To: tooling design
Subject: gripper for the wheel-house station

The body shop needs a robot gripper that takes a pressed wheel-house panel from its rack to the welding fixture. Our maintenance team will build it for this line: six a year, spares included. They must be able to remake its wearing parts, or replace them with standard sizes from more than one supplier.

The panel is 1.2 mm steel and weighs up to 10 kg. The gripper enters its opening from behind and grips the inner flange at four points, with 1,100 N each. From the middle of the wrist face, in mm right / forward / down:
- grip points: -128/320/76, 419/332/151, 375/372/474, -175/344/474; the flange faces forward
- locating holes: -144/283/15 for a 21 mm pin, 310/276/82 for a 26 mm pin; both axes tip up 10°

Needs:
- Wrist: ISO 9409-1-160-6-M10. Tool mass at most 80 kg, without the panel.
- Space: 700 mm wide, 700 deep and 600 below the wrist face, with the jaws moving.
- Robot motion: 3 g in any direction, gravity included.
- Supply: air at 5 to 6 bar by one 8 mm tube, 24 V by an A-coded M12 lead, fieldbus by a D-coded one.
- Jaws open or close in 1 s.
- Without air or power the panel stays held. If a jaw swings, it withstands being prised with 600 N m. One person can then free it by hand.
- Signals: each jaw open and closed, and the panel present at two places.
- Taken off and refitted, the grip points return within 0.2 mm. The 21 mm pin can be corrected over 2.5 mm in three directions, in 0.5 mm steps.
- 10 to 45 °C, weld spatter, electrics to IP65, fenced cell.
- Cost: €25,000 a tool, complete.

We have a toolroom and a fabrication bay, and regular suppliers for castings, mouldings, cutting, printing, heat treatment, coating and catalogue automation parts.

# The design

**What the panel asks of jaws and pins**

At 3 g the 10 kg panel pulls with 294 N. Upright, it may hang on one pin. Facing down, it rests on four moving jaws, 74 N each. The grip governs: 1,100 N at 110 mm from a hinge is 121 N m. With a friction of 0.15 on both faces, each jaw also holds 330 N sideways.

**Four long clamps in one opening**

A clamp with its cylinder in line comes out 285 mm long. Laid crosswise, the two lower ones need 570 mm end to end, but their grip points are only 550 mm apart. So all four cylinders lie parallel and point backward, and the jaws face outward. Each arm swings its finger off the front of the flange into the opening, and the tool can withdraw. The opening is set to 90°. A screw in the end cap backs out for 110°, or 105° at the lower left, where the bridge is in the way.

**A grip that needs no air**

A piston acting straight on a 26 mm lever needs 121 N m / 26 mm = 4.7 kN. At 5 bar that takes a 109 mm bore, and the panel drops when the air fails. A toggle does it with 40 mm, which pushes 628 N and pulls 528 N. I estimate 360 N to lock and 350 N to free, still to be tested. The knee passes 1 mm beyond dead centre onto a stop and stays there.

Complete bought clamps would save work, but their inner parts come from one maker. I design the clamp around standard needle bearings, pins and seals.

The links carry 4.7 kN at full grip. Rollers on a hardened track keep the side load off the rod. The lever and output shaft are one piece of hardened O1. The stop is a plunger that shows at the nose. Knocked 10 mm home, it puts the knee 9 mm off centre on 29 mm links, about 18°, and a hand opens the jaw. This needs the air off: if only the power fails, the piston still pushes with up to 754 N, at 6 bar, and can shut the jaw on the hand. So a lockable hand valve behind the frame first vents the 8 mm supply, and the cylinders with it.

Prising with 600 N m pushes 23 kN through two links. Each pin bears with half of it on 10 x 4 mm, about 290 MPa; tempered 42CrMo4 yields near 900, and suits.

**Setting 1,100 N with a shim**

Shut and empty, the fingers stand 0.3 mm apart. A 1.2 mm sheet spreads them by 0.9 mm: 0.2 mm takes up play, and arm and jaw spring by the rest. The pack under the moving finger sets the grip and takes up wear. On 0.7 mm of spring, one 0.5 mm leaf is worth 790 N, which is too coarse. So the pack is 2 + 0.5 mm and five leaves of 0.1 mm, at 160 N each. Each clamp also needs a spare 0.5 mm leaf, not in the model yet, since more grip or worn fingers need a thicker pack.

**Aluminium above, steel below**

The grip points centre about 120 mm right of the wrist axis, so the frame steps sideways to a box with a flange. Welded from 6061 plate, 10 to 20 mm thick, it weighs about 14 kg. The same plates in steel add 27 kg and take the tool past 80 kg. A casting would need a pattern for six pieces a year.

The carrier is steel: an 80 x 80 x 4 mm tube with welded pads. There is little room beside it, and steel is three times as stiff as aluminium in the same section. A welded aluminium bridge under its foot holds the two lower clamps.

About 57 kg hangs ahead of the flange, panel included. At 3 g and at most 170 mm that is 290 N m, or 1.9 kN on each of two M10 screws 76 mm from the other pair. Tightened to 45 N m, each holds about 22 kN.

The flange dowels are 210 mm apart. From 20 to 45 °C the aluminium grows 0.06 mm more than the steel between them, so the lower dowel stands in a slot.

**Off the robot and back within 0.2 mm**

The adapter has two layers. Notches in the upper one leave the frame's four screws within reach, so the adapter stays on the wrist. Its dowels are 240 mm apart, one in a hole and one in a slot of the frame. Up to 0.039 mm of play in the slot moves the farthest grip point by ±0.04 mm. The screws run in steel inserts, since this joint is opened often.

**Reaching the pins**

The 21 mm pin lies outside its nearest jaw, so a cranked 7075 arm, 30 x 40 mm, reaches past the clamp. Its outer screw is 237 mm from the pin: 294 N gives 70 N m, and bends the counterbored section with less than 20 MPa, where 7075 yields near 500. Leaves of 1, 1, 0.5 and 0.5 mm set the pin sideways and in height; rings of the same thicknesses set it lengthways. The 26 mm pin sits in a block on a short angle, with 3 mm shims.

**Processes for six tools a year**

Nothing here pays for a mould or a die, and the cost aim settles the layout of parts. Plates are laser-cut and bars sawn, then welded. The seats of each weldment are machined afterwards from one datum, so the welding may pull. The plates that carry them start at least 1 mm thicker than they end. The four clamps share shells, shafts, links and cylinders, so 24 sets a year pass over the same fixtures. Shells are milled from 7075, with bearing seat and dowel holes in one set-up.

**Air, leads and signals**

Four pistons sweep 70 cm³ each, about 1.7 litres of free air at 5 bar. The 8 mm tube runs through the hand valve to a valve terminal behind the frame, and 6 mm tubes go on to flow controls on the cylinders. The valves are bistable and stay put when power fails.

Each clamp has a cassette with two switches. The "closed" one reports only in the last 0.7 mm of stroke, past dead centre. With two inductive panel sensors that makes ten signals for a 12-input block. Clips, grommets and a loop guide the lines.

**Building and servicing**

Clamps are built and closed on the bench. The lower two go onto the bridge; the upper two are bolted to their brackets first, then to the carrier. Valves, hoses and adapter follow. Pins and fingers are measured and shimmed last. A cassette comes out from outside once its jaw is off.

**Check against the memo**

- Grip points, holes, wrist and supply connections: met as drawn, the points within 0.6 mm.
- Grip of 1,100 N: can be set to within 80 N on paper, half a 0.1 mm leaf. A sheet 0.1 mm thinner takes off 160 N, so the pack must be set on the thinnest panel; to be tested.
- 1 s a stroke: to be tested.
- Mass: met by estimate, 65 to 70 kg against 80; to be weighed.
- Space: met, 618 mm wide, about 622 deep with the arms swinging, 536 below the wrist face, against 700, 700 and 600.
- 3 g: to be tested. Jaws, flange screws and cranked arm have margin on paper; the welds are not calculated, and must be before release, with the softened 6061 beside them.
- Holding without air or power, and release by hand: provided by the toggle and plunger, the release only with the air vented at the hand valve; to be tested.
- 600 N m: not met on paper. The links have margin. The shaft's 16 mm squares see about 350 MPa in shear; the notch at their 0.5 mm fillets must still be worked out. The roller bearings are the doubtful place: each takes 11.5 kN, against a static rating of about 10 kN. A larger size must be worked out, which may thin the shells, and then tested.
- Signals: all ten are provided; that both panel sensors see the panel within their 20 mm reach is to be tested.
- Refitting: ±0.04 mm by calculation; to be tested.
- Correction of the 21 mm pin: met as a range, 3 mm in 0.5 mm steps. As drawn all packs are full, so from there the pin moves one way only on each axis. We must ask the body shop whether it needs both ways; if so, angle and arm are redrawn for half-full packs.
- IP65 and 10 to 45 °C: the electrics are bought to IP65 or better; to be tested as assembled. The clamp heads keep out only dust and spatter. Spatter-proof hoses, leads and sensor faces have yet to be specified.
- Wearing parts: met, made to drawing or of standard size.
- Cost: not costed; the sum against €25,000 is due before release. Welded plate, one clamp design and no tooling serve it.

Weak spots still open: the upper left arm's hub passes the cranked arm at 1.9 mm, and at 0.4 mm with the worst shimming, so the cranked arm must be relieved there, and the jaw swung by hand after each change. Several short pairs of round dowels need their distance held to ±0.01 mm; if the toolroom can't, one of each pair must become a diamond pin. The 26 mm pin has no fine leaves.

**Overloaded rollers**

The model that follows doesn't yet have the larger roller bearings. They hold up its release.

design.py (build123d, millimetres) builds the pieces and their assembly, and ends with product, the parts list, where each made piece names the folder of its shop programs. Its other words: bodies: what moves as one, the first standing still; joins: how the copies of a body hold; joints: a tree, each at 0 in the pose drawn; stops: copies that meet at the end of a range; loops: pins that close a linkage; cables: drawn only; order: each copy with the way it comes from, and how far; show: about six seconds of the product at work; stands: false if it is held, hung or bolted down; mounted: what a wall, door or bench holds; part_of: the larger machine; yearly: how many are made in a year; spec: the ratings, loads, sizes and flows of such a product; drives: what moves each axis; tools: tool points with their payload. Part 1 of 4:

FILE: design.py
"""Body-shop robot gripper: four pneumatic toggle clamps, two locating pins and two part sensors on a welded frame."""
from functools import cache
from math import atan2, cos, degrees, floor, hypot, pi, radians, sin, sqrt, tan

from build123d import *


RIGHT, LEFT, REAR, FRONT, UP, DOWN = (1, 0, 0), (-1, 0, 0), (0, 1, 0), (0, -1, 0), (0, 0, 1), (0, 0, -1)

# ---------------------------------------------------------------- threads and fasteners
G18 = 9.728  # G1/8 air port
INSERT, INSERT_LONG = 16, 14  # key-locking steel insert, M16 x 1.5 outside and M10 inside
PITCH = {4: 0.7, 5: 0.8, 6: 1, 8: 1.25, 10: 1.5, G18: 0.907, INSERT: 1.5}
TAP_DRILL = {4: 3.3, 5: 4.2, 6: 5, 8: 6.8, 10: 8.5, G18: 8.8, INSERT: 14.5}
CLEARANCE = {4: 4.5, 5: 5.5, 6: 6.6, 8: 9, 10: 11}
COUNTERBORE = {5: 10, 6: 11, 8: 15, 10: 18}
CAP_HEAD = {4: (7, 3), 5: (8.5, 4), 6: (10, 5), 8: (13, 6), 10: (16, 8)}  # ISO 4762: across, key
WASHER = {6: (6.4, 12, 1.6), 8: (8.4, 16, 1.6), 10: (10.5, 20, 2)}  # ISO 7089: bore, across, thick
# Screws that bear on aluminium or run in it are tightened to 5 N m (M5), 9 (M6), 20 (M8) and 45 (M10), whatever their class
NUT = {6: (10, 5.2), 8: (13, 8.5), 10: (16, 8.4), 16: (20, 5)}  # flats, high
NYLON_CROWN = {6: (9.4, 7), 10: (15, 11.4)}  # ISO 7040: across, high in all; screws in tapped holes get thread locker
LEAD_IN, DOWEL_FLOOR = 0.5, 3
DOWEL, DOWEL_DEPTH, BIG_DOWEL = 6, 12, 10
DOWEL_SEAT, BIG_DOWEL_SEAT = 5.98, 9.98  # a dowel is pressed into one piece, and slips into an H7 hole in the other
DOWEL_SLIP = 6.02  # the jaws come apart for shimming, and slip over their pairs of dowels by hand
DIAMOND_LAND = 1.8  # of two dowels that straddle a clamp's split, one is a diamond pin
INSIDE_R = 6.5  # the inside corners of angles and fingers are round, for a 12 mm cutter

# ---------------------------------------------------------------- adapter (ISO 9409-1-160-6-M10)
WRIST_Z, LAYER = 536, 18
ADAPTER_X, ADAPTER_Y, ADAPTER_FLAT_X, ADAPTER_FLAT_Y = 122, 152, 52, 104  # half sizes of the octagon
NOTCH_AT, NOTCH_R, NOTCH_BLEND = (118, 130), 55, 12
SPIGOT, SPIGOT_HIGH, RING_SEAT, RING_PRESS, WRIST_BORE = 100, 5, 14, 0.09, 80
WRIST_CIRCLE, WRIST_BOLTS = 160, 6
WRIST_DOWEL_DEPTH, WRIST_SINK = 12, 11  # the dowel stands 8 proud, and stays off the floor of the wrist's 10 mm hole
ADAPTER_SCREW_AT, ADAPTER_SINK, ADAPTER_SINK_D = (94, 100), 10, 22  # the screws stand on washers, and run in steel inserts
ADAPTER_DOWEL_Y = (-125, 115)  # unequal, so that layers and frame go together one way only
SLOT_PLAY, SLOT_TRAVEL = 0.03, 4  # in wrist plate and frame top the rear dowel stands in a slot, whose width is held within 0.015
LAYER_SCREW_X, LAYER_SINK, LAYER_THREAD = 102, 7, 11
PRY_SLOT = (12, 8, 5)  # wide, long, deep

# ---------------------------------------------------------------- frame, welded from aluminium
SEAT_PLATE, REAR_PLATE, WALL = 18, 20, 12  # top and flange are faced from 20 mm plate after welding
FRAME_TOP = WRIST_Z - 2 * LAYER
FRAME_UNDER = FRAME_TOP - SEAT_PLATE
REAR_Y, REAR_HALF, REAR_RIGHT, REAR_STEP, REAR_BOTTOM, REAR_CORNER = 14, 126, 277, 322, 0, 10
REAR_TOE_X, REAR_WAIST = 137, [(32, 158), (32, 126), (74, 98)]
WEB_X, WEB_KNEE_Z, WEB_SLOPE = 111, 283, 35
BOX_X, BOX_Z, BOX_DEPTH, DECK_AT = 157, 228, 90, 84
FLANGE_W, FLANGE_H, FLANGE_CORNER = 232, 216, 12
# The upper dowel locates the carrier in a hole; the lower one clocks it in a slot, which lets the aluminium frame grow against the steel
FLANGE_DOWEL_AT = (52, 91)
FLANGE_SCREW_AT = (72, 38)  # driven from behind
BOX_WINDOW, FLANGE_WINDOW, WINDOW_R = (170, 130), (96, 130), 12
UPPER_WINDOW = (0, 394, 156, 136)  # x, z, wide, high: hose way to clamp A
LOWER_HOLE_AT, LOWER_HOLE = (130, 97), 60  # hose way to clamps C and D, with a grommet
WALL_HOLE_AT, WALL_HOLE, GROMMET_WALL, GROMMET_LIP = (44, 7), 32, 3, 2  # hose way to clamp B
LOOP_AT, LOOP, LOOP_RIM, LOOP_R = (98, 342), (40, 66), 10, 6  # guides the hoses behind the frame
BAR_X, BAR_LONG, BAR_HIGH, BAR_THICK, BAR_Z, BAR_THREAD = 206, 140, 28, 20, (17, 301), 14
# The robot's dress pack plugs in from behind, at a plate under the frame's top
CONNECTOR_Y, CONNECTOR_LONG, CONNECTOR_HIGH = 126, 104, 50
BULKHEAD_X, BULKHEAD_UP, BULKHEAD_HOLE = (34, 0, -34), 20, 16.5  # air, 24 V, bus
FLANGE_Y = REAR_Y - BOX_DEPTH - SEAT_PLATE  # where the carrier bolts on
FRAME_DATUM = 150  # under the top seat, on the wrist axis; both seats are machined from it

# ---------------------------------------------------------------- carrier, welded from steel
PAD, THIN_PAD, FACING = 14, 11, 1  # faced from 15 and 12 mm plate after welding
# Where a neighbour in the weldment is in the face mill's way, the seat ends in a step and the raw plate stands on
FOOT_SEAT_TO, PAD_B_SEAT_FROM, PIN_SEAT_TO, PIN_SEAT_FROM, LEG_SEAT_TO, SMALL_FACE_MILL = -200, 170, -205, 441, 40, 40
COLUMN, COLUMN_WALL, COLUMN_R, COLUMN_TOP, COLUMN_CAP = 80, 4, 10, 516, 5
VENT_AT, VENT = (16, 439), 18
COLUMN_Y = FLANGE_Y - PAD - COLUMN / 2
COLUMN_LEFT, COLUMN_RIGHT, COLUMN_FRONT = BOX_X - COLUMN / 2, BOX_X + COLUMN / 2, COLUMN_Y - COLUMN / 2
FOOT_TOP, FOOT_X, FOOT_FRONT, FOOT_CORNERS = 166, (88, 220), -303, (14, 32)
FOOT_SCREWS = [(x, y) for x in (107, 171) for y in (-277, -232)]
FOOT_DOWELS = [(139, -277), (128, -232)]
RIB_X, RIB, RIB_LONG, RIB_HIGH, RIB_TOE = 146, 8, 74, 84, 8
PAD_A_Y, PAD_A_Z = (-218, -150), (272, 388)
# Where its clamp covers a bracket's base, the screws are turned round: they pass through the pad, and run in the base
PAD_A_SCREWS, PAD_A_TURNED = [(-205, 287), (-186, 287)], [(-205, 337), (-205, 371)]
PAD_A_DOWELS = [(-205, 312), (-167, 371)]
PAD_B_Y, PAD_B_Z = (-262, -138), (FOOT_TOP, 288)
PAD_B_SCREWS, PAD_B_TURNED = [(-243, 184), (-170, 184), (-170, 214)], [(-243, 261)]
PAD_B_DOWELS = [(-233, 205), (-170, 261)]
PIN_PAD, PIN_FACING, PIN_PAD_Y, PIN_PAD_Z = 12, 3, (-268, -150), (452, COLUMN_TOP)  # it overhangs, and has stock for the weld's pull
PIN_PAD_RAKE = 40  # over this length its lower edge rises with the pins, and clears the pin angle's round corner with every shim out
SIDE_PAD_Y, SIDE_PAD_Z = (-240, -150), (385, 439)
SENSOR_PAD = (32, 54, 10)

# ---------------------------------------------------------------- bridge and upper clamp brackets
BRIDGE_X, BRIDGE_LONG, BRIDGE_Y, BRIDGE_CORNER, BRIDGE_SPAN = 100, 206, (-290, -214), 12, 190
BRIDGE_TOP = FOOT_TOP - THIN_PAD
LEG_Y, LEG_WIDE, LEG_BOTTOM, LOWER_Z = -250, 62, 28, 62
GUSSET, GUSSET_HIGH, GUSSET_THICK, GUSSET_TOE = 52, 38, 8, 6  # its seams on the leg end above the heads of the clamp's screws
BASE_A_Y, BASE_B_Y, BASE_B_Z = (-215, -150), (-259, -151), (172, 280)
DRIVER_WAY, DRIVER_WAY_R = (16, 32), 4  # through a base, to the upper screws of its clamp
CLAMP_PAD_LONG, BRACKET_WEB, BRACKET_WEB_AT = 78, 15, 74
WEB_A, WEB_B = ((332, 381), (-10, 28)), ((182, 272), (-28, 28))  # heights on the base, ends on the slanted pad

# ---------------------------------------------------------------- toggle clamp
# Its own axes: origin on the output shaft, x toward the jaws, y toward the cylinder, z along the shaft.
BACK, FACE, HEAD_FACE, NOSE, SHELL_END = -69, 15, 20, -51, 103
HEAD_HALF, BLOCK_HALF, BLOCK_FROM, CROWN_R, NOSE_R = 25, 32, 30, 36, 6
HEAD_BEVEL, BEVEL_RUN_OUT = 4, 10  # round nose and crown; it fades out along the back, at this angle
FLUTE_X, FLUTE_DEEP = (-35, -7), 4
MOUNT_ROWS, MOUNT_DOWEL_ROWS, MOUNT_HALF, MOUNT_THREAD = (38, 66, 94), (52, 80), 22, 14
JAW_ROWS, JAW_DOWEL_ROW, JAW_THREAD = (38, 72), 55, 16
SHELL_SCREWS, SHELL_DOWELS = [(-58, -12), (12, -41), (9, 22), (-50, 80)], [(-10, -43), (-50, 52)]
SHELL_GRIP, SHELL_THREAD = 15, 13
# The dowel by the shaft is round; the far one is a diamond pin, whose collar is trapped between the shells
SHELL_PIN_HEAD, SHELL_PIN_END, SHELL_PIN_COLLAR, SHELL_PIN_SINK = 5.96, 8, (9, 2), (9.5, 2.2)
# Each clamp has one arm, drawn shut. The screw in its end cap is set for an opening of 90 degrees, and backs out for 110;
# arm D has room for 105 in front of its leg of the bridge.
OPENING, WIDEST = 90, {"A": 110, "B": 110, "C": 110, "D": 105}
# Both pins are pressed into both links, as in a chain. The rollers run on needles; the one plain joint under the links' 4700 N is the
# hardened pin in the lever's hardened eye, and the head is packed with MoS2 grease for life. At full grip and a friction of 0.15 the toggle
# takes 360 N to lock and 350 N to free, seals included; at 5 bar the piston pushes 628 N and pulls 528 N.
ROD_X, LEVER, LEVER_R, PAST_CENTRE = -29, 26, 14.5, 1
KNEE_Y = -LEVER - PAST_CENTRE
LINK = hypot(ROD_X, PAST_CENTRE)
OVERRUN = floor(100 * degrees((LINK + ROD_X) / LEVER)) / 100  # how far the arm turns on as the knee passes dead centre
STROKES = {a: round(sqrt(LINK**2 - (ROD_X + LEVER * sin(radians(a))) ** 2) - LEVER * cos(radians(a)) - KNEE_Y, 2) for a in (OPENING, *WIDEST.values())}
STROKE = STROKES[OPENING]
TOGGLE_PIN, PIN_PLAY, PIN_PRESS, EYE_R, BLADE, LINK_THICK, SIDE_PLAY = 10, 0.04, 0.02, 8.5, 10, 4, 0.15
LEVER_PIN_LONG, KNEE_PIN_LONG = 18, 40
ROOM = [(-38.5, -37), (10, -37), (15.5, -2), (15.5, 7), (6, 17), (-38.5, 17)]
ROOM_HALF, POCKET_R = 9.5, 4.5
ROLLER, ROLLER_WIDE, ROLLER_WAY_Y, ROLLER_WAY_HALF = 22, 10, (-41, 50), 20.5
ROLLER_CUP, ROLLER_SEAT, NEEDLE_PLAY = 14, 13.98, 0.02  # full-complement needle bearing HN 1010, in an N6 seat
TRACK_Y, TRACK_THICK, TRACK_HALF, TRACK_PLAY, TRACK_END_PLAY = (-40, 12), 10, 21, 0.1, 0.4  # the rollers press its back onto the seat
CHANNEL, CHANNEL_FROM = 29.1, 14
HUB, JOURNAL, JOURNAL_PLAY, NEEDLE_D, NEEDLE_WIDE, SHAFT_HOLE = 27.5, 25, 0.03, 32, 14, 25.5  # needle bearing HK 2514 RS, its seal outward
NEEDLE_SEAT, SQUARE, SQUARE_R, SHAFT_FILLET = 31.96, 16, 2.4, 0.5  # the seat is R6, as a drawn cup needs in aluminium
# Knocked home, the plunger leaves the links 18 degrees off centre, and a hand opens the jaw. Its head stands out of the nose
PLUNGER_WIDE, PLUNGER_HALF, PLUNGER_COLLAR, PLUNGER_HEAD, PLUNGER_COLLAR_HALF, PLUNGER_TRAVEL, PLUNGER_PLAY = 10, 4, 3, 2, 7, 10, 0.1
ROD, ROD_PLAY, ROD_FROM, ROD_STUD, ROD_THREAD, THREAD_RELIEF = 16, 0.04, 6, 15, 10, (7.8, 3)
ROD_END_FROM = -17
# The flag comes head-on to the 'closed' switch, which reaches 1 mm: it reports in the last 0.7 mm of the stroke only, past dead centre.
# The collar's screw is reached through the cassette's slot, to set that gap.
COLLAR_Y, COLLAR_HALF, COLLAR_LONG, COLLAR_R, FLAG_REACH, FLAG_HALF, FLAG_THICK, FLAG_GAP = 22, 13, 12, 3.5, 23, 5, 2.5, 0.3
RAIL_X, RAIL_Y, RAIL_HALF, RAIL_CLEAR = -13, (27, 99), 6, 1
CASSETTE_Y, CASSETTE_HIGH, CASSETTE_HALF = (91, 113), 18, 12
CASSETTE_SCREW_AT, CASSETTE_EAR, CASSETTE_EAR_WIDE, CASSETTE_THREAD = (97, -24), 10, 12, 12  # one screw through a sleeved ear holds the cassette's head on the lower shell
# Cylinder
BORE, TUBE_D, TUBE_LONG, RIBS, RIB_R, RIB_DEEP = 40, 58, 93, 12, 3, 0.8
COVER, END_CAP, END_CAP_X, END_CAP_HALF, CAP_CORNER, END_CAP_R = 15, 23, (-30, 44), 35, 3, 5
TUBE_FROM = SHELL_END + COVER
TUBE_TO = TUBE_FROM + TUBE_LONG
TIE_CIRCLE, TIE_LONG, TIE_THREAD = 50, 120, 10  # the tie screws run inside the tube's wall
TUBE_LEAD_IN, TUBE_LEAD_ANGLE = 2, 20  # the mouth is wider than the rings that enter it
TUBE_MOUTH = round(BORE + 2 * TUBE_LEAD_IN * tan(radians(TUBE_LEAD_ANGLE)), 2)
TUBE_SPIGOT, SPIGOT_PLAY, SPIGOT_LEAD_IN = 7, 0.06, 0.4
TUBE_SEAL_BORE, TUBE_SEAL, SPIGOT_GROOVE = 37.5, 1.5, (2.5, 2, 37.6)  # the groove's start, width and root; the spigot pilots on both sides of it
COVER_BOSS, COVER_BOSS_LONG, BUSH_D, BUSH_PRESS, BUSH_LONG, WIPER_LONG, ROD_SEAL_SEAT = 29, 4, 22, 0.05, 12, 4, 20.2
SEAL, SEAL_GROOVE, PISTON_GROOVE_D, PISTON_SEAL_BORE = 2.5, 3.3, 35.7, 35.5
PISTON, PISTON_PLAY, PISTON_LAND, BAND_WIDE, BAND_BORE, BAND_SLIT, PISTON_CLEAR = 13, 0.4, 2, 4, 37, 2, 1
SPANNER_PIN, SPANNER_PITCH, SPANNER_DEEP = 4, 24, 5
PISTON_FROM = TUBE_FROM + TUBE_SPIGOT + PISTON_CLEAR
AIR_WAY, SPIGOT_AIR_WAY, AIR_WAY_R, PORT_THREAD, FITTING_STUD, FITTING_HIGH, FITTING_REACH, HOSE = 4, 3, 16, 8, 6, 14, 22, 6
STOP_SCREW_LONG = 50
# Swing arm
ARM_X, ARM_HALF, CHEEK, HUB_HALF, HUB_CORNER, SPLIT = (4, 30), 36, 10, 21, 20, 0.2
YOKE_Y, TAB_END, TAB_X, TAB_HALF, YOKE_R = (-87, -75), -130, (4, 27), 11, 5.5
YOKE_SCREW_Y, YOKE_SINK, YOKE_THREAD = -83, 6.5, 13  # the block's second screw; its head is sunk, to clear the clamp's pad at full opening
CAP_EAR, CAP_HUMP, CAP_HUMP_HALF, CAP_SCREW_Y, CAP_HOLE, CAP_THREAD, NOTCH_ROOT_R = 14, 20, 8, 15.5, 6.4, 13, 2.2
# Jaws
JAW, JAW_LEG, SHIM, JAW_TIP = 22, 22, 3, 120
# Shut and empty, the fingers stand closer than the sheet is thick: the sheet takes up 0.2 of play, and springs arm and jaw by 0.7.
# That is the grip. It is set, and wear is taken up, by the pack under the moving finger
SHEET, WIND_UP, GRIP_PACK = 1.2, 0.9, (2, 0.5, *[0.1] * 5)  # a foil of 0.1 is worth 160 N
JAW_GAP = SHEET - WIND_UP
SHORT_PITCH, LONG_SCREWS, LONG_DOWELS = 11, 19, 6.5  # dowel, screw, dowel; and screw, dowel, dowel, screw
SHIM_WIDE, SHORT_SHIM, LONG_SHIM, LEAVES = 22, 38, 54, (1, 1, 0.5, 0.5)
JAW_PLATE_Y, JAW_PLATE, JAW_RIB = (30, 90), 12, 18
JAW_DOWEL_SEAT, KNOCK_OUT = 10.5, 4  # a shoulder keeps the plate's dowels from walking out, and a punch still reaches them
SUPPORT_X = FACE + JAW_RIB + SHIM
SUPPORT_Y, SUPPORT_END, SUPPORT_HOLES_Y = 8, 98, 62
FINGER_X, FINGER_HOLES_X, FINGER_BASE, FINGER_NOSE, FINGER_KNEE, TIP_CHAMFER, GRIP_Y = 58, 78, 20, 19, 12, 2, -42
SPACER, TAB_HOLES_Y, BLOCK_Y, BLOCK_TIP, BLOCK_LEG, BLOCK_CORNER = 8, -110, -75, 97, 20, 9
BLOCK_X = TAB_X[1] + SPACER
A_TIP, A_GRIP_Y, A_FIXED_BASE, A_BLOCK_Y, A_BLOCK_END, A_FINGER_X, A_BLOCK_LAND, A_BLOCK_THREAD = 113, -60, 30, -88, -138, 50, 12, 18
A_HEEL = 12  # takes the second screw
# Pivot, and the way the jaws look in degrees from +x toward +z
CLAMPS = {"A": ((-49, -260, 393), 140), "B": ((341, -290, 307), 45),
          "C": ((BRIDGE_X + BRIDGE_SPAN / 2 - BACK, LEG_Y - MOUNT_DOWEL_ROWS[1], LOWER_Z), 0),
          "D": ((BRIDGE_X - BRIDGE_SPAN / 2 + BACK, LEG_Y - MOUNT_DOWEL_ROWS[0], LOWER_Z), 180)}
# The side of the cover's port, and the way in which the rear elbow leads its tube
PORTS = {"A": (1, DOWN), "B": (-1, (-1, 0, 1)), "C": (-1, UP), "D": (-1, LEFT)}

# ---------------------------------------------------------------- locating pins, tipped up together
# The pressing is deep: the holes for the pins lie in its floor
PIN_TILT = 10
PIN_ANGLE_AT, PIN_ANGLE, PIN_ANGLE_WIDE, PIN_ANGLE_HOLES = (-320, 376), (82, 88), 30, (52, 59)
CRANK_HIGH, CRANK_WIDE, CRANK_HEEL, CRANK_KNEE, CRANK_ANGLE, CRANK_REACH, CRANK_END, CRANK_CORNER = 30, 40, 17, 99, 30, 212, 20, 8
CRANK_SINK = 9  # its screws go in from below
PIN, PIN_COLLAR, PIN_COLLAR_LONG, PIN_STRAIGHT, PIN_LONG, PIN_TIP = 21, 28, 10, 32, 66, 3
PIN_FLATS = 24  # on the collar, for a spanner that holds the pin against its lock nut
PIN_SHANK, PIN_SHANK_LONG, PIN_THREAD, PIN_STUD, NUT_POCKET, NUT_POCKET_DEEP, SHANK_PLAY = 12, 23, 10, 20, 24, 16, 0.03
SIDE_ANGLE_AT, SIDE_ANGLE, SIDE_BAR, SIDE_THICK, SIDE_HOLES_Y, SIDE_CORNER = (-327, 380), (84, 90), 30, 25, 62, 7
PIN_BLOCK, PIN_BLOCK_Y, PIN_BLOCK_HOLES, SIDE_PIN_X, SET_SCREW_Y = (118, 48, 32), 6, (50, 16), 96, 26
SIDE_PIN, SIDE_COLLAR, SIDE_COLLAR_LONG, SIDE_STRAIGHT, SIDE_LONG, SIDE_SHANK, SIDE_SHANK_LONG = 26, 32, 14, 36, 74, 16, 36

# ---------------------------------------------------------------- part sensors
SENSOR_TILT, UPPER_SENSOR_AT, LOWER_SENSOR_AT = 5, (-340, 448), (-319, 162)
SENSOR_PLATE, SENSOR_PLATE_HOLES, SENSOR_PLATE_PITCH = (187, 50, 6), 163, 27
ANGLE_AT, ANGLE_SCREW_PITCH, ANGLE_SCREW_Z = 38, 32, 16
ANGLE_LONG, ANGLE_Z, ANGLE_WIDE, ANGLE_SHEET, ANGLE_BEND = 72, (4, 46), 40, 3, 3
CUBE, CUBE_AT, CUBE_R, CUBE_BEVEL = (40, 40, 40), (21, 27), 3, 8
CUBE_SCREWS, CUBE_THREAD = [(-6, 0), (6, 0)], 10

# ---------------------------------------------------------------- valves and inputs, behind the frame
VALVE_PLATE_X, VALVE_PLATE, VALVE_PLATE_SCREW_X = BAR_X, (104, 312, 8), 40
VALVE_Y = REAR_Y + REAR_PLATE + BAR_THICK + VALVE_PLATE[2]
TERMINAL_AT, TERMINAL, TERMINAL_SCREWS = (VALVE_PLATE_X, 108), (76, 160, 22), (31, 74)
OUTLETS_AT, OUTLET_PITCH, OUTLET_LONG, TERMINAL_SOCKET_AT, INLET_AT, SUPPLY_HOSE = 15, 13, 10, -47, -65, 8
INPUT_AT, INPUT_BLOCK, INPUT_SCREWS, INPUT_PITCH, INPUTS = (VALVE_PLATE_X, 252), (60, 120, 24), 54, 11, 9
M12, SOCKET_LONG, PLUG, PLUG_LONG, PLUG_ELBOW, LEAD = 12, 9, 15, 38, 22, 4.5
# Before a jaw is freed by hand, this valve vents the supply; it stands on the rear plate, at x, z
HAND_VALVE_AT, HAND_VALVE, HAND_VALVE_SCREW, HAND_VALVE_KNOB = (24, 235), (30, 50, 22), (10.5, 19), (20, 18)

# ---------------------------------------------------------------- rubber-lined P-clips for hoses and leads
LEAD_CLIP, SUPPLY_CLIP, CYLINDER_CLIP, BUNDLE_CLIP = 5, 8, 11, 13  # bores: a lead, the supply hose, a hose and a lead, two hoses
CLIP_WIDE, CLIP_WALL, CLIP_TAB, CLIP_EAR, CLIP_SCREW, CLIP_THREAD = 12, 2, 1.6, 5.5, 5, 10
END_CLIP_AT = (-8, 7)  # on the back edge of each end cap
SUPPLY_CLIP_AT, BUNDLE_CLIP_AT = (56, 140), (48, 215)  # x, z behind the rear plate
WEB_CLIP_AT, COLUMN_CLIP_AT, FLANGE_CLIP_AT = (-35, 430), (172, 480), (56, 190)  # y, z on the right web; x, z behind the column; x, z on the carrier's flange


# ================================================================ helpers
def toward(at, way, x=None):
    """A place whose z axis looks along way."""
    return Location(Plane(origin=at, x_dir=x, z_dir=way))


def span(x, y):
    """The corners of a rectangle, from its two ranges."""
    return [(x[0], y[0]), (x[1], y[0]), (x[1], y[1]), (x[0], y[1])]


def four(x, y):
    return [(i * x, j * y) for i in (-1, 1) for j in (-1, 1)]


def outline(points, rounds=None, bevels=None):
    """Adds a polygon to the open sketch; rounds and bevels give a radius or a chamfer by the corner's number."""
    with BuildSketch() as shape:
        Polygon(*points, align=None)
        corner = lambda k: shape.vertices().sort_by_distance((*points[k], 0))[0]
        for k, r in (rounds or {}).items():
            fillet(corner(k), r)
        for k, c in (bevels or {}).items():
            chamfer(corner(k), c)
    add(shape.sketch if shape.face().normal_at().Z > 0 else -shape.face())


def all_round(r, corners=4):
    return dict.fromkeys(range(corners), r)


@cache
def hole_form(steps):
    (mouth, _), level = steps[0], LEAD_IN
    points = [(0, 0), (mouth / 2 + LEAD_IN, 0)]
    for d, depth in steps:
        points += [(d / 2, -level), (d / 2, -depth)]
        level = depth
    with BuildPart() as form:
        with BuildSketch(Plane.XZ):
            Polygon(*points, (0, -level), align=None)
        revolve(axis=Axis.Z)
    return form.part


def holes(points, way, *steps):
    """Holes in the face that looks along way, each with a lead-in; steps are (diameter, depth) from the mouth in."""
    with Locations(*[toward(p, way) for p in points]):
        add(hole_form(steps), mode=Mode.SUBTRACT)


def blind_threads(points, way, d, depth):
    holes(points, way, (d, depth), (TAP_DRILL[d], depth + round(3 * PITCH[d])))


def level(points, z):
    return [(x, y, z) for x, y in points]


def short_row(centre, along):
    """Dowel, screw, dowel: the screw's place and the dowels'."""
    c, a = Vector(centre), Vector(along)
    return [c], [c - a * SHORT_PITCH, c + a * SHORT_PITCH]


def long_row(centre, along):
    """Screw, dowel, dowel, screw: the screws' places and the dowels'."""
    c, a = Vector(centre), Vector(along)
    return [c - a * LONG_SCREWS, c + a * LONG_SCREWS], [c - a * LONG_DOWELS, c + a * LONG_DOWELS]


def row_holes(row, way, depth, tapped=False, dowel=DOWEL, dowel_depth=None):
    holes(row[0], way, (8 if tapped else CLEARANCE[8], depth))
    holes(row[1], way, (dowel, dowel_depth or depth))


def hole_and_slot(pair, z, way, hole_depth=DOWEL_DEPTH, slot_depth=DOWEL_DEPTH):
    """For a pair of large dowels: the first locates in a hole, and the second clocks in a slot that points at it."""
    first, second = (Vector(p) for p in level(pair, z))
    holes([first], way, (BIG_DOWEL, hole_depth))
    with BuildSketch(Plane(second, second - first, way)) as slot:
        SlotCenterToCenter(SLOT_TRAVEL, BIG_DOWEL + SLOT_PLAY)
    extrude(slot.sketch, amount=-slot_depth, mode=Mode.SUBTRACT)
    chamfer(edges(Select.LAST).group_by(Axis(second, way))[-1], LEAD_IN)


def slot_ends(pair):
    """The centres of that slot's round ends."""
    first, second = (Vector(p) for p in pair)
    half = (second - first).normalized() * SLOT_TRAVEL / 2
    return [(p.X, p.Y) for p in (second - half, second + half)]


def turned(profile):
    """Revolves a profile of (diameter, z) points in the open part."""
    with BuildSketch(Plane.XZ) as section:
        Polygon(*[(d / 2, z) for d, z in profile], align=None)
    revolve(section.sketch, axis=Axis.Z)


def ring_profile(bore, outside, length, c=LEAD_IN):
    return [(bore + 2 * c, 0), (outside - 2 * c, 0), (outside, c), (outside, length - c), (outside - 2 * c, length),
            (bore + 2 * c, length), (bore, length - c), (bore, c)]


STANDING = (Align.CENTER, Align.CENTER, Align.MIN)
HANGING = (Align.CENTER, Align.CENTER, Align.MAX)

# ================================================================ places
CLAMP = {k: Location(pivot, (0, -roll, 0)) for k, (pivot, roll) in CLAMPS.items()}
PIN_UNIT = Rot(-PIN_TILT, 0, 0) * toward((COLUMN_LEFT - PIN_FACING + SHIM + JAW_LEG, *PIN_ANGLE_AT), FRONT, RIGHT)
SIDE_UNIT = Rot(-PIN_TILT, 0, 0) * Pos(COLUMN_RIGHT + PAD + SHIM, *SIDE_ANGLE_AT)
UPPER_PLATE = Rot(-SENSOR_TILT, 0, 0) * toward((COLUMN_RIGHT + SENSOR_PAD[2], *UPPER_SENSOR_AT), RIGHT, REAR)
LOWER_PLATE = Rot(-SENSOR_TILT, 0, 0) * toward((COLUMN_LEFT - SENSOR_PAD[2] - SENSOR_PLATE[2], *LOWER_SENSOR_AT), RIGHT, REAR)
UPPER_ANGLE = UPPER_PLATE * toward((ANGLE_AT, 0, SENSOR_PLATE[2]), REAR, UP)
LOWER_ANGLE = LOWER_PLATE * toward((ANGLE_AT, 0, 0), REAR, DOWN)
UPPER_CUBE = UPPER_ANGLE * Pos(CUBE_AT[0], -CUBE_AT[1], ANGLE_Z[1])
LOWER_CUBE = LOWER_ANGLE * Pos(CUBE_AT[0], CUBE_AT[1], ANGLE_Z[1]) * Rot(0, 0, 180)


def point(place, p):
    return (place * Pos(Vector(p))).position


def way_of(place, way):
    return point(place, way) - place.position


def on_side(x):
    """For a plate that stands on edge along the cylinders; its sketch is in y and z."""
    return toward((x, 0, 0), RIGHT, REAR)


def facing_front(y, x=0, z=0):
    """For a plate that faces the work; its sketch is in x and z."""
    return toward((x, y, z), FRONT, RIGHT)


def on_rod(y):
    """For the round pieces of a clamp's cylinder."""
    return toward((ROD_X, y, 0), REAR, RIGHT)


def side_points(place, points, z):
    return [(p.Y, p.Z, z) for p in (point(place, q) for q in points)]


OCTAGON = [(ADAPTER_FLAT_X, -ADAPTER_Y), (ADAPTER_X, -ADAPTER_FLAT_Y), (ADAPTER_X, ADAPTER_FLAT_Y), (ADAPTER_FLAT_X, ADAPTER_Y),
           (-ADAPTER_FLAT_X, ADAPTER_Y), (-ADAPTER_X, ADAPTER_FLAT_Y), (-ADAPTER_X, -ADAPTER_FLAT_Y), (-ADAPTER_FLAT_X, -ADAPTER_Y)]
WRIST_HOLES = [(p.position.X, p.position.Y) for p in PolarLocations(WRIST_CIRCLE / 2, WRIST_BOLTS).locations]
ADAPTER_DOWELS = [(0, y) for y in ADAPTER_DOWEL_Y]
SLOT_ENDS = slot_ends(ADAPTER_DOWELS)
LAYER_SCREWS = [(-LAYER_SCREW_X, 0), (LAYER_SCREW_X, 0)]
FLANGE_DOWELS = [FLANGE_DOWEL_AT, (-FLANGE_DOWEL_AT[0], -FLANGE_DOWEL_AT[1])]
CARRIER_DOWELS = [(-x, z) for x, z in FLANGE_DOWELS]  # the same pair, seen from behind
FLANGE = span((-FLANGE_W / 2, FLANGE_W / 2), (-FLANGE_H / 2, FLANGE_H / 2))
TIES = four(*[TIE_CIRCLE / 2 * cos(radians(45))] * 2)
SIDES = (-1, 1)
PAD_ROW_Y = (MOUNT_ROWS[0] + MOUNT_ROWS[2]) / 2
PAD_SCREWS = four((MOUNT_ROWS[2] - MOUNT_ROWS[0]) / 2, MOUNT_HALF)
PAD_DOWELS = [(MOUNT_DOWEL_ROWS[0] - PAD_ROW_Y, MOUNT_HALF), (MOUNT_DOWEL_ROWS[1] - PAD_ROW_Y, -MOUNT_HALF)]
LEG_SCREWS = four((MOUNT_ROWS[1] - MOUNT_ROWS[0]) / 2, MOUNT_HALF)
LEG_DOWELS = [(0, s * MOUNT_HALF) for s in SIDES]
BASE_A_X, BASE_B_X = COLUMN_LEFT - PAD - THIN_PAD, COLUMN_RIGHT + PAD + THIN_PAD  # the faces that carry the webs
SUPPORT_ROW = long_row((SUPPORT_X, SUPPORT_HOLES_Y, 0), REAR)
PIN_PAD_ROW = long_row((-JAW_LEG, PIN_ANGLE_HOLES[1], 0), REAR)
CRANK_ROW = long_row((-PIN_ANGLE_HOLES[0], 0, 0), RIGHT)
SIDE_PAD_ROW = long_row((0, SIDE_HOLES_Y, -SIDE_THICK / 2), REAR)
PIN_BLOCK_ROW = short_row((*PIN_BLOCK_HOLES, 0), RIGHT)
CRANK_BEND = Pos(-CRANK_KNEE, -SHIM - CRANK_HIGH / 2) * Rot(0, 0, -CRANK_ANGLE)
PIN_SEAT = CRANK_BEND * Pos(-CRANK_REACH, 0, CRANK_WIDE / 2)
VALVE_PLATE_Z = sum(BAR_Z) / 2


def moved(row, by):
    return [[p + Vector(by) for p in points] for points in row]


# ================================================================ adapter
def make_wrist_plate():
    with BuildPart() as plate:
        with BuildSketch() as plan:
            outline(OCTAGON)
            with Locations(*four(*NOTCH_AT)):
                Circle(NOTCH_R, mode=Mode.SUBTRACT)
            fillet(plan.edges().filter_by(GeomType.CIRCLE).vertices(), NOTCH_BLEND)
        extrude(amount=LAYER)
        holes([(0, 0, LAYER)], UP, (SPIGOT - RING_PRESS, RING_SEAT), (WRIST_BORE, LAYER))
        holes(level(WRIST_HOLES, LAYER), UP, (CLEARANCE[10], LAYER))
        holes([(0, -WRIST_CIRCLE / 2, LAYER)], UP, (BIG_DOWEL_SEAT, WRIST_DOWEL_DEPTH))
        hole_and_slot(ADAPTER_DOWELS, 0, DOWN)
        blind_threads(level(LAYER_SCREWS, 0), DOWN, 5, LAYER_THREAD)
    return plate.part


def make_adapter_plate():
    with BuildPart() as plate:
        with BuildSketch():
            outline(OCTAGON)
        extrude(amount=LAYER)
        holes([(0, 0, LAYER)], UP, (WRIST_BORE, LAYER))
        holes(level(four(*ADAPTER_SCREW_AT), LAYER), UP, (ADAPTER_SINK_D, ADAPTER_SINK), (CLEARANCE[10], LAYER))
        holes(level(ADAPTER_DOWELS, LAYER), UP, (BIG_DOWEL_SEAT, LAYER))
        holes(level(WRIST_HOLES, 0), DOWN, (COUNTERBORE[10], WRIST_SINK), (CLEARANCE[10], LAYER))
        holes(level(LAYER_SCREWS, 0), DOWN, (COUNTERBORE[5], LAYER_SINK), (CLEARANCE[5], LAYER))
    return plate.part


def make_centring_ring():
    with BuildPart() as ring:
        turned(ring_profile(WRIST_BORE, SPIGOT, RING_SEAT + SPIGOT_HIGH, 1))
    return ring.part


# ================================================================ frame
def make_frame_top():
    with BuildPart() as plate:
        with BuildSketch():
            outline(OCTAGON)
        extrude(amount=SEAT_PLATE)
        with BuildSketch(Plane.XY.offset(SEAT_PLATE)):
            with Locations((0, -ADAPTER_Y)):
                SlotOverall(2 * PRY_SLOT[1], PRY_SLOT[0], rotation=90)
        extrude(amount=-PRY_SLOT[2], mode=Mode.SUBTRACT)
        holes(level(four(*ADAPTER_SCREW_AT), SEAT_PLATE), UP, (INSERT, SEAT_PLATE))
        hole_and_slot(ADAPTER_DOWELS, SEAT_PLATE, UP)
    return plate.part


REAR_CLIP_HOLES = level([SUPPLY_CLIP_AT, BUNDLE_CLIP_AT], 0)
HAND_VALVE_SCREWS = [(s * HAND_VALVE_SCREW[0], -s * HAND_VALVE_SCREW[1]) for s in SIDES]
HAND_VALVE_HOLES = [(HAND_VALVE_AT[0] - x, HAND_VALVE_AT[1] + y, 0) for x, y in HAND_VALVE_SCREWS]


def make_rear_plate():
    knee = WEB_KNEE_Z - WALL
    with BuildPart() as plate:
        with BuildSketch():
            outline([(REAR_TOE_X, REAR_BOTTOM), (REAR_RIGHT, REAR_BOTTOM), (REAR_RIGHT, REAR_STEP), (REAR_HALF, REAR_STEP),
                     (REAR_HALF, FRAME_UNDER), (-REAR_HALF, FRAME_UNDER), (-REAR_HALF, knee), *REAR_WAIST],
                    rounds={3: WINDOW_R}, bevels={1: REAR_CORNER})
            for x, z, wide, high in (UPPER_WINDOW, (BOX_X, BOX_Z, *BOX_WINDOW)):
                with Locations((x, z)):
                    RectangleRounded(wide, high, WINDOW_R, mode=Mode.SUBTRACT)
            with Locations(LOWER_HOLE_AT):
                Circle(LOWER_HOLE / 2, mode=Mode.SUBTRACT)
        extrude(amount=REAR_PLATE)
        blind_threads(REAR_CLIP_HOLES, DOWN, CLIP_SCREW, CLIP_THREAD)
        blind_threads(HAND_VALVE_HOLES, DOWN, 4, CLIP_THREAD)
    return plate.part


WEB_DEPTH, WEB_MITRE = BOX_DEPTH + SEAT_PLATE, (90 - WEB_SLOPE) / 2
DECK_Z = (BOX_Z - DECK_AT, BOX_Z + DECK_AT)
# Sawn from flat bar: length on the centre line, width, and the mitres at start and end
LEFT_WEB = (FRAME_UNDER - WEB_KNEE_Z, WEB_DEPTH, 0, -WEB_MITRE)
SLOPING_WEB = ((BOX_X - FLANGE_W / 2 + WEB_X) / cos(radians(WEB_SLOPE)), WEB_DEPTH, WEB_MITRE, -WEB_SLOPE)
RIGHT_WEB = (FRAME_UNDER - DECK_Z[1] - WALL / 2, BOX_DEPTH, 0, 0)
BOX_WALL = (FLANGE_H - 2 * FLANGE_CORNER, BOX_DEPTH, 0, 0)
BOX_DECK = (FLANGE_W - 2 * WALL, BOX_DEPTH, 0, 0)
CONNECTOR_PLATE = (CONNECTOR_LONG, CONNECTOR_HIGH, 0, 0)
WEB_CLIP_HOLE = (FRAME_UNDER - WEB_CLIP_AT[1], WALL / 2, REAR_Y - WEB_CLIP_AT[0])
BULKHEAD_HOLES = [(CONNECTOR_LONG / 2 + x, WALL / 2, BULKHEAD_UP) for x in BULKHEAD_X]


def flat_bar(length, wide, start, end):
    a, b = (WALL / 2 * tan(radians(m)) for m in (start, end))
    with BuildSketch() as side:
        outline([(-a, -WALL / 2), (length - b, -WALL / 2), (length + b, WALL / 2), (a, WALL / 2)])
    extrude(side.sketch, amount=wide)


def make_left_web():
    with BuildPart() as web:
        flat_bar(*LEFT_WEB)
    return web.part


def make_sloping_web():
    with BuildPart() as web:
        flat_bar(*SLOPING_WEB)
    return web.part


def make_right_web():
    with BuildPart() as web:
        flat_bar(*RIGHT_WEB)
        holes([WEB_CLIP_HOLE], REAR, (CLIP_SCREW, WALL))
    return web.part


def make_box_wall():
    with BuildPart() as wall:
        flat_bar(*BOX_WALL)
        holes([(BOX_WALL[0] / 2 - WALL_HOLE_AT[0], WALL / 2, BOX_DEPTH / 2 + WALL_HOLE_AT[1])], REAR, (WALL_HOLE, WALL))
    return wall.part


def make_box_deck():
    with BuildPart() as deck:
        flat_bar(*BOX_DECK)
    return deck.part


def make_connector_plate():
    with BuildPart() as plate:
        flat_bar(*CONNECTOR_PLATE)
        holes(BULKHEAD_HOLES, REAR, (BULKHEAD_HOLE, WALL))
    return plate.part


def make_frame_flange():
    with BuildPart() as flange:
        with BuildSketch():
            outline(FLANGE, bevels=all_round(FLANGE_CORNER))
            RectangleRounded(*FLANGE_WINDOW, WINDOW_R, mode=Mode.SUBTRACT)
        extrude(amount=SEAT_PLATE)
        holes(level(four(*FLANGE_SCREW_AT), SEAT_PLATE), UP, (CLEARANCE[10], SEAT_PLATE))
        holes(level(FLANGE_DOWELS, SEAT_PLATE), UP, (BIG_DOWEL_SEAT, DOWEL_DEPTH))
    return flange.part


def make_hose_loop():
    wide, long = LOOP
    with BuildPart() as loop:
        with BuildSketch():
            outline(span((-wide / 2, wide / 2), (0, long)), rounds=dict.fromkeys((2, 3), LOOP_R + LOOP_RIM))
            with Locations((0, long / 2)):
                RectangleRounded(wide - 2 * LOOP_RIM, long - 2 * LOOP_RIM, LOOP_R, mode=Mode.SUBTRACT)
        extrude(amount=LOOP_RIM)
    return loop.part


BAR_HOLES = [(s * VALVE_PLATE_SCREW_X, 0, BAR_THICK) for s in SIDES]


def make_rear_bar():
    with BuildPart() as bar:
        Box(BAR_LONG, BAR_HIGH, BAR_THICK, align=STANDING)
        holes(BAR_HOLES, UP, (8, BAR_THREAD), (TAP_DRILL[8], BAR_THREAD + 2))
    return bar.part


# ================================================================ carrier
def make_carrier_flange():
    with BuildPart() as flange:  # its seat is uppermost, and looks to the rear
        with BuildSketch():
            outline(FLANGE, bevels=all_round(FLANGE_CORNER))
        extrude(amount=PAD)
        holes(level(four(*FLANGE_SCREW_AT), PAD), UP, (10, PAD))
        hole_and_slot(CARRIER_DOWELS, PAD, UP, hole_depth=PAD, slot_depth=PAD - DOWEL_FLOOR)
        holes([(BOX_X - FLANGE_CLIP_AT[0], FLANGE_CLIP_AT[1] - BOX_Z, PAD)], UP, (CLIP_SCREW, PAD))
    return flange.part


COLUMN_CLIP_HOLE = (COLUMN_CLIP_AT[0] - BOX_X, COLUMN / 2, COLUMN_CLIP_AT[1] - FOOT_TOP)


def make_column():
    with BuildPart() as column:
        with BuildSketch():
            RectangleRounded(COLUMN, COLUMN, COLUMN_R)
            RectangleRounded(COLUMN - 2 * COLUMN_WALL, COLUMN - 2 * COLUMN_WALL, COLUMN_R - COLUMN_WALL, mode=Mode.SUBTRACT)
        extrude(amount=COLUMN_TOP - FOOT_TOP)
        holes([(COLUMN / 2, VENT_AT[0], VENT_AT[1] - FOOT_TOP)], RIGHT, (VENT, COLUMN_WALL))
        holes([COLUMN_CLIP_HOLE], REAR, (CLIP_SCREW, COLUMN_WALL))
    return column.part


def make_column_cap():
    with BuildPart() as cap:
        with BuildSketch():
            RectangleRounded(COLUMN, COLUMN, COLUMN_R)
        extrude(amount=COLUMN_CAP)
    return cap.part


def make_foot():
    with BuildPart() as foot:  # its seat is the underside
        with BuildSketch():
            outline(span(FOOT_X, (FOOT_FRONT, FLANGE_Y - PAD)), bevels=dict(enumerate(FOOT_CORNERS)))
        extrude(amount=THIN_PAD)
        with BuildSketch():
            outline(span(FOOT_X, (FOOT_SEAT_TO, FLANGE_Y - PAD)))
        extrude(amount=-FACING)
        holes(level(FOOT_SCREWS, 0), DOWN, (CLEARANCE[10], THIN_PAD))
        holes(level(FOOT_DOWELS, 0), DOWN, (DOWEL, THIN_PAD))
    return foot.part


def make_rib():
    with BuildPart() as rib:
        with BuildSketch():
            outline([(-RIB_LONG, 0), (0, 0), (0, RIB_HIGH), (-RIB_TOE, RIB_HIGH), (-RIB_LONG, RIB_TOE)])
        extrude(amount=RIB)
    return rib.part


def bolted_plate(y, z, thick, way, threads, clearances, dowels, dowel):
    """A plate on edge, with its seat toward way: four M8 and two dowels."""
    seat = thick if way == UP else 0
    with BuildSketch() as shape:
        outline(span(y, z))
    extrude(shape.sketch, amount=thick)
    holes(level(threads, seat), way, (8, thick))
    holes(level(clearances, seat), way, (CLEARANCE[8], thick))
    holes(level(dowels, seat), way, (dowel, thick - DOWEL_FLOOR))


def make_pad_a():
    with BuildPart() as pad:
        bolted_plate(PAD_A_Y, PAD_A_Z, PAD, DOWN, PAD_A_SCREWS, PAD_A_TURNED, PAD_A_DOWELS, DOWEL_SEAT)
    return pad.part


def make_pad_b():
    with BuildPart() as pad:
        bolted_plate(PAD_B_Y, PAD_B_Z, PAD, UP, PAD_B_SCREWS, PAD_B_TURNED, PAD_B_DOWELS, DOWEL_SEAT)
        with BuildSketch(Plane.XY.offset(PAD)):
            outline(span(PAD_B_Y, (PAD_B_Z[0], PAD_B_SEAT_FROM)))
        extrude(amount=FACING)
    return pad.part


def make_pin_pad():
    (front, rear), (low, top) = PIN_PAD_Y, PIN_PAD_Z
    with BuildPart() as pad:  # its seat looks toward the column
        with BuildSketch():
            outline([(front, low + PIN_PAD_RAKE * tan(radians(PIN_TILT))), (front + PIN_PAD_RAKE, low), (rear, low), (rear, top), (front, top)])
        extrude(amount=PIN_PAD + PIN_FACING)
        with BuildSketch(Plane.XY.offset(PIN_PAD)):
            outline(span((PIN_PAD_Y[0], PIN_SEAT_TO), (PIN_SEAT_FROM, PIN_PAD_Z[1])), rounds={1: SMALL_FACE_MILL / 2})
        extrude(amount=PIN_FACING, mode=Mode.SUBTRACT)
        row_holes([side_points(PIN_UNIT, points, PIN_PAD) for points in PIN_PAD_ROW], UP, PIN_PAD)
    return pad.part


def make_side_pad():
    with BuildPart() as pad:
        with BuildSketch():
            outline(span(SIDE_PAD_Y, SIDE_PAD_Z))
        extrude(amount=PAD)
        row_holes([side_points(SIDE_UNIT, points, PAD) for points in SIDE_PAD_ROW], UP, PAD, tapped=True)
    return pad.part


def make_sensor_pad():
    with BuildPart() as pad:
        Box(*SENSOR_PAD, align=STANDING)
        holes([(0, s * SENSOR_PLATE_PITCH / 2, SENSOR_PAD[2]) for s in SIDES], UP, (8, SENSOR_PAD[2]))
    return pad.part

# ================================================================ bridge and brackets
def make_bridge_top():
    with BuildPart() as top:
        with BuildSketch():
            outline(span((BRIDGE_X - BRIDGE_LONG / 2, BRIDGE_X + BRIDGE_LONG / 2), BRIDGE_Y), bevels={0: BRIDGE_CORNER, 1: BRIDGE_CORNER})
        extrude(amount=SEAT_PLATE)
        holes(level(FOOT_SCREWS, SEAT_PLATE), UP, (10, SEAT_PLATE))
        holes(level(FOOT_DOWELS, SEAT_PLATE), UP, (DOWEL_SEAT, DOWEL_DEPTH))
    return top.part


def make_bridge_leg():
    across, top = (-LEG_WIDE / 2, LEG_WIDE / 2), BRIDGE_TOP - SEAT_PLATE - LOWER_Z
    with BuildPart() as leg:
        with BuildSketch():
            outline(span(across, (LEG_BOTTOM - LOWER_Z, top)))
        extrude(amount=PAD)
        with BuildSketch(Plane.XY.offset(PAD)):
            outline(span(across, (LEG_SEAT_TO, top)))
        extrude(amount=FACING)
        row_holes((level(LEG_SCREWS, PAD), level(LEG_DOWELS, PAD)), UP, PAD, dowel=DOWEL_SEAT, dowel_depth=PAD - DOWEL_FLOOR)
    return leg.part


def make_gusset():
    with BuildPart() as gusset:
        with BuildSketch():
            outline([(0, 0), (0, -GUSSET_HIGH), (GUSSET_TOE, -GUSSET_HIGH), (GUSSET, -GUSSET_TOE), (GUSSET, 0)])
        extrude(amount=GUSSET_THICK)
    return gusset.part


def driver_ways(clamp, middle, rows):
    """Windows in a base whose middle lies at this x, on the axes of its clamp's upper screws."""
    axis = way_of(CLAMP[clamp], RIGHT)
    heads = [max((point(CLAMP[clamp], (BACK, y, s * MOUNT_HALF)) for s in SIDES), key=lambda p: p.Z) for y in rows]
    with BuildSketch() as ways:
        with Locations(*[(p.Y, round(p.Z + (middle - p.X) * axis.Z / axis.X)) for p in heads]):
            RectangleRounded(*DRIVER_WAY, DRIVER_WAY_R)
    extrude(ways.sketch, amount=THIN_PAD, mode=Mode.SUBTRACT)


def make_base_a():
    with BuildPart() as base:
        bolted_plate(BASE_A_Y, PAD_A_Z, THIN_PAD, UP, PAD_A_TURNED, PAD_A_SCREWS, PAD_A_DOWELS, DOWEL)
        driver_ways("A", BASE_A_X + THIN_PAD / 2, MOUNT_ROWS[2:])  # the front screws are driven past its edge
    return base.part


def make_base_b():
    with BuildPart() as base:
        bolted_plate(BASE_B_Y, BASE_B_Z, THIN_PAD, DOWN, PAD_B_TURNED, PAD_B_SCREWS, PAD_B_DOWELS, DOWEL)
        driver_ways("B", BASE_B_X - THIN_PAD / 2, MOUNT_ROWS[::2])
    return base.part


def bracket_web(clamp, base_x, heights, ends):
    """From the bracket's base to the back of its slanted pad."""
    upward = 1 if way_of(CLAMP[clamp], UP).Z > 0 else -1
    low, high = (point(CLAMP[clamp], (BACK - PAD, 0, upward * e)) for e in ends)
    with BuildSketch() as shape:
        outline([(0, heights[0]), (low.X - base_x, low.Z), (high.X - base_x, high.Z), (0, heights[1])])
    extrude(shape.sketch, amount=BRACKET_WEB)


def make_web_a():
    with BuildPart() as web:
        bracket_web("A", BASE_A_X, *WEB_A)
    return web.part


def make_web_b():
    with BuildPart() as web:
        bracket_web("B", BASE_B_X, *WEB_B)
    return web.part


def make_clamp_pad():
    with BuildPart() as pad:
        Box(CLAMP_PAD_LONG, 2 * BLOCK_HALF, PAD, align=STANDING)
        row_holes((level(PAD_SCREWS, PAD), level(PAD_DOWELS, PAD)), UP, PAD, dowel=DOWEL_SEAT, dowel_depth=PAD - DOWEL_FLOOR)
    return pad.part


# ================================================================ toggle clamp: head
TRACK_AT = (ROD_X - ROLLER / 2 - TRACK_THICK / 2, sum(TRACK_Y) / 2)
CASSETTE_HOLE = (FACE, *CASSETTE_SCREW_AT)
CROWN_AT = (BACK + CROWN_R, NOSE + CROWN_R)
BEVEL_CORNER = (CROWN_AT[0] - CROWN_R / tan(radians(45 + BEVEL_RUN_OUT / 2)), NOSE)
# The bevel's foot: it leaves the head at both ends
BEVEL_PATH = [(BEVEL_CORNER[0] - (BLOCK_FROM - NOSE) * tan(radians(BEVEL_RUN_OUT)), BLOCK_FROM), BEVEL_CORNER, (HEAD_FACE + 2 * HEAD_BEVEL, NOSE)]


@cache
def shell_blank():
    """What both shells share; the joint face is z = 0."""
    with BuildPart() as shell:
        with BuildSketch():
            outline([(BACK, NOSE), (HEAD_FACE, NOSE), (HEAD_FACE, BLOCK_FROM - 2 * NOSE_R), (FACE, BLOCK_FROM), (FACE, SHELL_END), (BACK, SHELL_END)],
                    rounds={0: CROWN_R, 1: NOSE_R, 3: 2 * NOSE_R})
        extrude(amount=BLOCK_HALF)
        with BuildSketch(Plane.XY.offset(HEAD_HALF)):  # the arm's cheeks sweep over the head
            outline(span((BACK, HEAD_FACE), (NOSE, BLOCK_FROM)))
        extrude(amount=BLOCK_HALF, mode=Mode.SUBTRACT)
        with BuildLine(Plane.XY.offset(HEAD_HALF)) as edge:
            FilletPolyline(*BEVEL_PATH[::-1], radius=CROWN_R)
        with BuildSketch(Plane.YZ.offset(BEVEL_PATH[-1][0])) as bevel:
            outline([(NOSE - 1, HEAD_HALF - HEAD_BEVEL - 1), (NOSE + HEAD_BEVEL + 1, HEAD_HALF + 1), (NOSE - 1, HEAD_HALF + 1)])
        sweep(bevel.sketch, edge.line, mode=Mode.SUBTRACT)
        with BuildSketch(Plane.XY.offset(BLOCK_HALF)):
            outline(span(FLUTE_X, (BLOCK_FROM, SHELL_END)))
        extrude(amount=-FLUTE_DEEP, mode=Mode.SUBTRACT)
        with BuildSketch():  # room for lever and links
            outline(ROOM, rounds=all_round(POCKET_R, len(ROOM)))
        extrude(amount=ROOM_HALF, mode=Mode.SUBTRACT)
        with BuildSketch():  # the rollers' way
            half = ROLLER / 2 + 2 * SIDE_PLAY
            outline(span((ROD_X - half, ROD_X + half), ROLLER_WAY_Y), rounds=all_round(POCKET_R))
        extrude(amount=ROLLER_WAY_HALF, mode=Mode.SUBTRACT)
        with BuildSketch():  # seat of the track
            with Locations((TRACK_AT[0] + TRACK_PLAY / 2, TRACK_AT[1])):
                SlotOverall(TRACK_Y[1] - TRACK_Y[0] + TRACK_END_PLAY, TRACK_THICK + TRACK_PLAY, rotation=90)
        extrude(amount=TRACK_HALF + TRACK_PLAY, mode=Mode.SUBTRACT)
        with BuildSketch():  # channel for rod and collar; its mouth pilots the cover
            outline(span((ROD_X - CHANNEL / 2, ROD_X + CHANNEL / 2), (CHANNEL_FROM, SHELL_END)), rounds={0: POCKET_R, 1: POCKET_R})
        extrude(amount=CHANNEL / 2, mode=Mode.SUBTRACT)
        with BuildSketch():  # slot for the sensor cassette; the jaw plate is its lid
            outline(span((ROD_X, HEAD_FACE), RAIL_Y))
        extrude(amount=RAIL_HALF + PLUNGER_PLAY, mode=Mode.SUBTRACT)
        with BuildSketch():  # guide of the release plunger, whose collar and head stop on the two faces of this wall
            half = PLUNGER_WIDE / 2 + PLUNGER_PLAY
            outline(span((ROD_X - half, ROD_X + half), (NOSE, KNEE_Y)))
        extrude(amount=PLUNGER_HALF + PLUNGER_PLAY, mode=Mode.SUBTRACT)
        holes([(0, 0, HEAD_HALF)], UP, (NEEDLE_SEAT, NEEDLE_WIDE), (SHAFT_HOLE, HEAD_HALF - ROOM_HALF))
        blind_threads([(BACK, y, MOUNT_HALF) for y in MOUNT_ROWS], LEFT, 8, MOUNT_THREAD)
        holes([(BACK, y, MOUNT_HALF) for y in MOUNT_DOWEL_ROWS], LEFT, (DOWEL, DOWEL_DEPTH))
        blind_threads([(FACE, y, MOUNT_HALF) for y in JAW_ROWS], RIGHT, 8, JAW_THREAD)
        holes([(FACE, JAW_DOWEL_ROW, MOUNT_HALF)], RIGHT, (DOWEL, DOWEL_DEPTH))
        blind_threads([(ROD_X + x, SHELL_END, z) for x, z in TIES if z > 0], REAR, 5, TIE_THREAD)
    return shell.part


def outside_at(y):
    """Half the thickness of the clamp's head."""
    return BLOCK_HALF if y > BLOCK_FROM else HEAD_HALF


def shell_dowels(d, side):
    """Right through, so that they are reamed from outside, in one set-up with the bearing's seat and the outline."""
    for x, y in SHELL_DOWELS:
        holes([(x, y, side * outside_at(y))], (0, 0, side), (d, outside_at(y)))
    holes(level(SHELL_DOWELS, 0), (0, 0, -side), (d, DOWEL))


def make_upper_shell():
    with BuildPart() as shell:
        add(shell_blank())
        shell_dowels(DOWEL, 1)
        for x, y in SHELL_SCREWS:
            top = outside_at(y)
            holes([(x, y, top)], UP, (COUNTERBORE[5], top - SHELL_GRIP), (CLEARANCE[5], top))
    return shell.part


def make_lower_shell():
    with BuildPart() as shell:
        add(mirror(shell_blank(), Plane.XY, mode=Mode.PRIVATE))
        shell_dowels(DOWEL_SEAT, -1)
        holes(level(SHELL_DOWELS[1:], 0), UP, SHELL_PIN_SINK)
        holes(level(SHELL_DOWELS[1:], -SHELL_PIN_SINK[1]), UP, (DOWEL_SEAT, DOWEL))
        blind_threads(level(SHELL_SCREWS, 0), UP, 5, SHELL_THREAD)
        blind_threads([CASSETTE_HOLE], RIGHT, 5, CASSETTE_THREAD)
    return shell.part


def make_output_shaft():
    journal, hub, end = (JOURNAL - JOURNAL_PLAY) / 2, ROOM_HALF - SIDE_PLAY, HEAD_HALF + LEAD_IN
    with BuildPart() as shaft:
        with BuildSketch():  # the lever
            lean = (LEVER_R - EYE_R) / LEVER
            x, y = sqrt(1 - lean**2), -lean
            Circle(LEVER_R)
            with Locations((0, -LEVER)):
                Circle(EYE_R)
            outline([(-LEVER_R * x, LEVER_R * y), (-EYE_R * x, EYE_R * y - LEVER), (EYE_R * x, EYE_R * y - LEVER), (LEVER_R * x, LEVER_R * y)])
        extrude(amount=BLADE / 2, both=True)
        Cylinder(HUB / 2, 2 * hub)
        Cylinder(journal, 2 * end)
        with BuildSketch():
            RectangleRounded(SQUARE, SQUARE, SQUARE_R, rotation=45)
        extrude(amount=ARM_HALF, both=True)
        shoulders = [face for face in shaft.faces().filter_by(Plane.XY) if face.inner_wires()]
        fillet([edge for face in shoulders for edge in face.inner_wires()[0].edges()], SHAFT_FILLET)
        holes([(0, -LEVER, BLADE / 2)], UP, (TOGGLE_PIN + PIN_PLAY, BLADE))
    return shaft.part


def make_link():
    with BuildPart() as link:
        with BuildSketch():
            with Locations((LINK / 2, 0)):
                SlotCenterToCenter(LINK, 2 * EYE_R)
        extrude(amount=LINK_THICK)
        holes([(0, 0, LINK_THICK), (LINK, 0, LINK_THICK)], UP, (TOGGLE_PIN - PIN_PRESS, LINK_THICK))
    return link.part


def make_rod_end():
    with BuildPart() as end:  # its origin is the knee pin
        back = ROD_FROM - KNEE_Y
        with BuildSketch():
            Circle(EYE_R)
            outline(span((-EYE_R, EYE_R), (0, back)))
        extrude(amount=BLADE / 2, both=True)
        with BuildSketch():
            outline(span((-EYE_R, EYE_R), (ROD_END_FROM - KNEE_Y, back)))
        extrude(amount=EYE_R, both=True)
        holes([(0, 0, BLADE / 2)], UP, (TOGGLE_PIN + PIN_PLAY, BLADE))
        blind_threads([(0, back, 0)], REAR, ROD_THREAD, ROD_STUD + 3)
    return end.part


def make_roller():
    with BuildPart() as roller:
        turned(ring_profile(ROLLER_SEAT, ROLLER, ROLLER_WIDE))
    return roller.part


def make_track():
    with BuildPart() as track:
        with BuildSketch():
            SlotOverall(TRACK_Y[1] - TRACK_Y[0], TRACK_THICK, rotation=90)
        extrude(amount=TRACK_HALF, both=True)
    return track.part
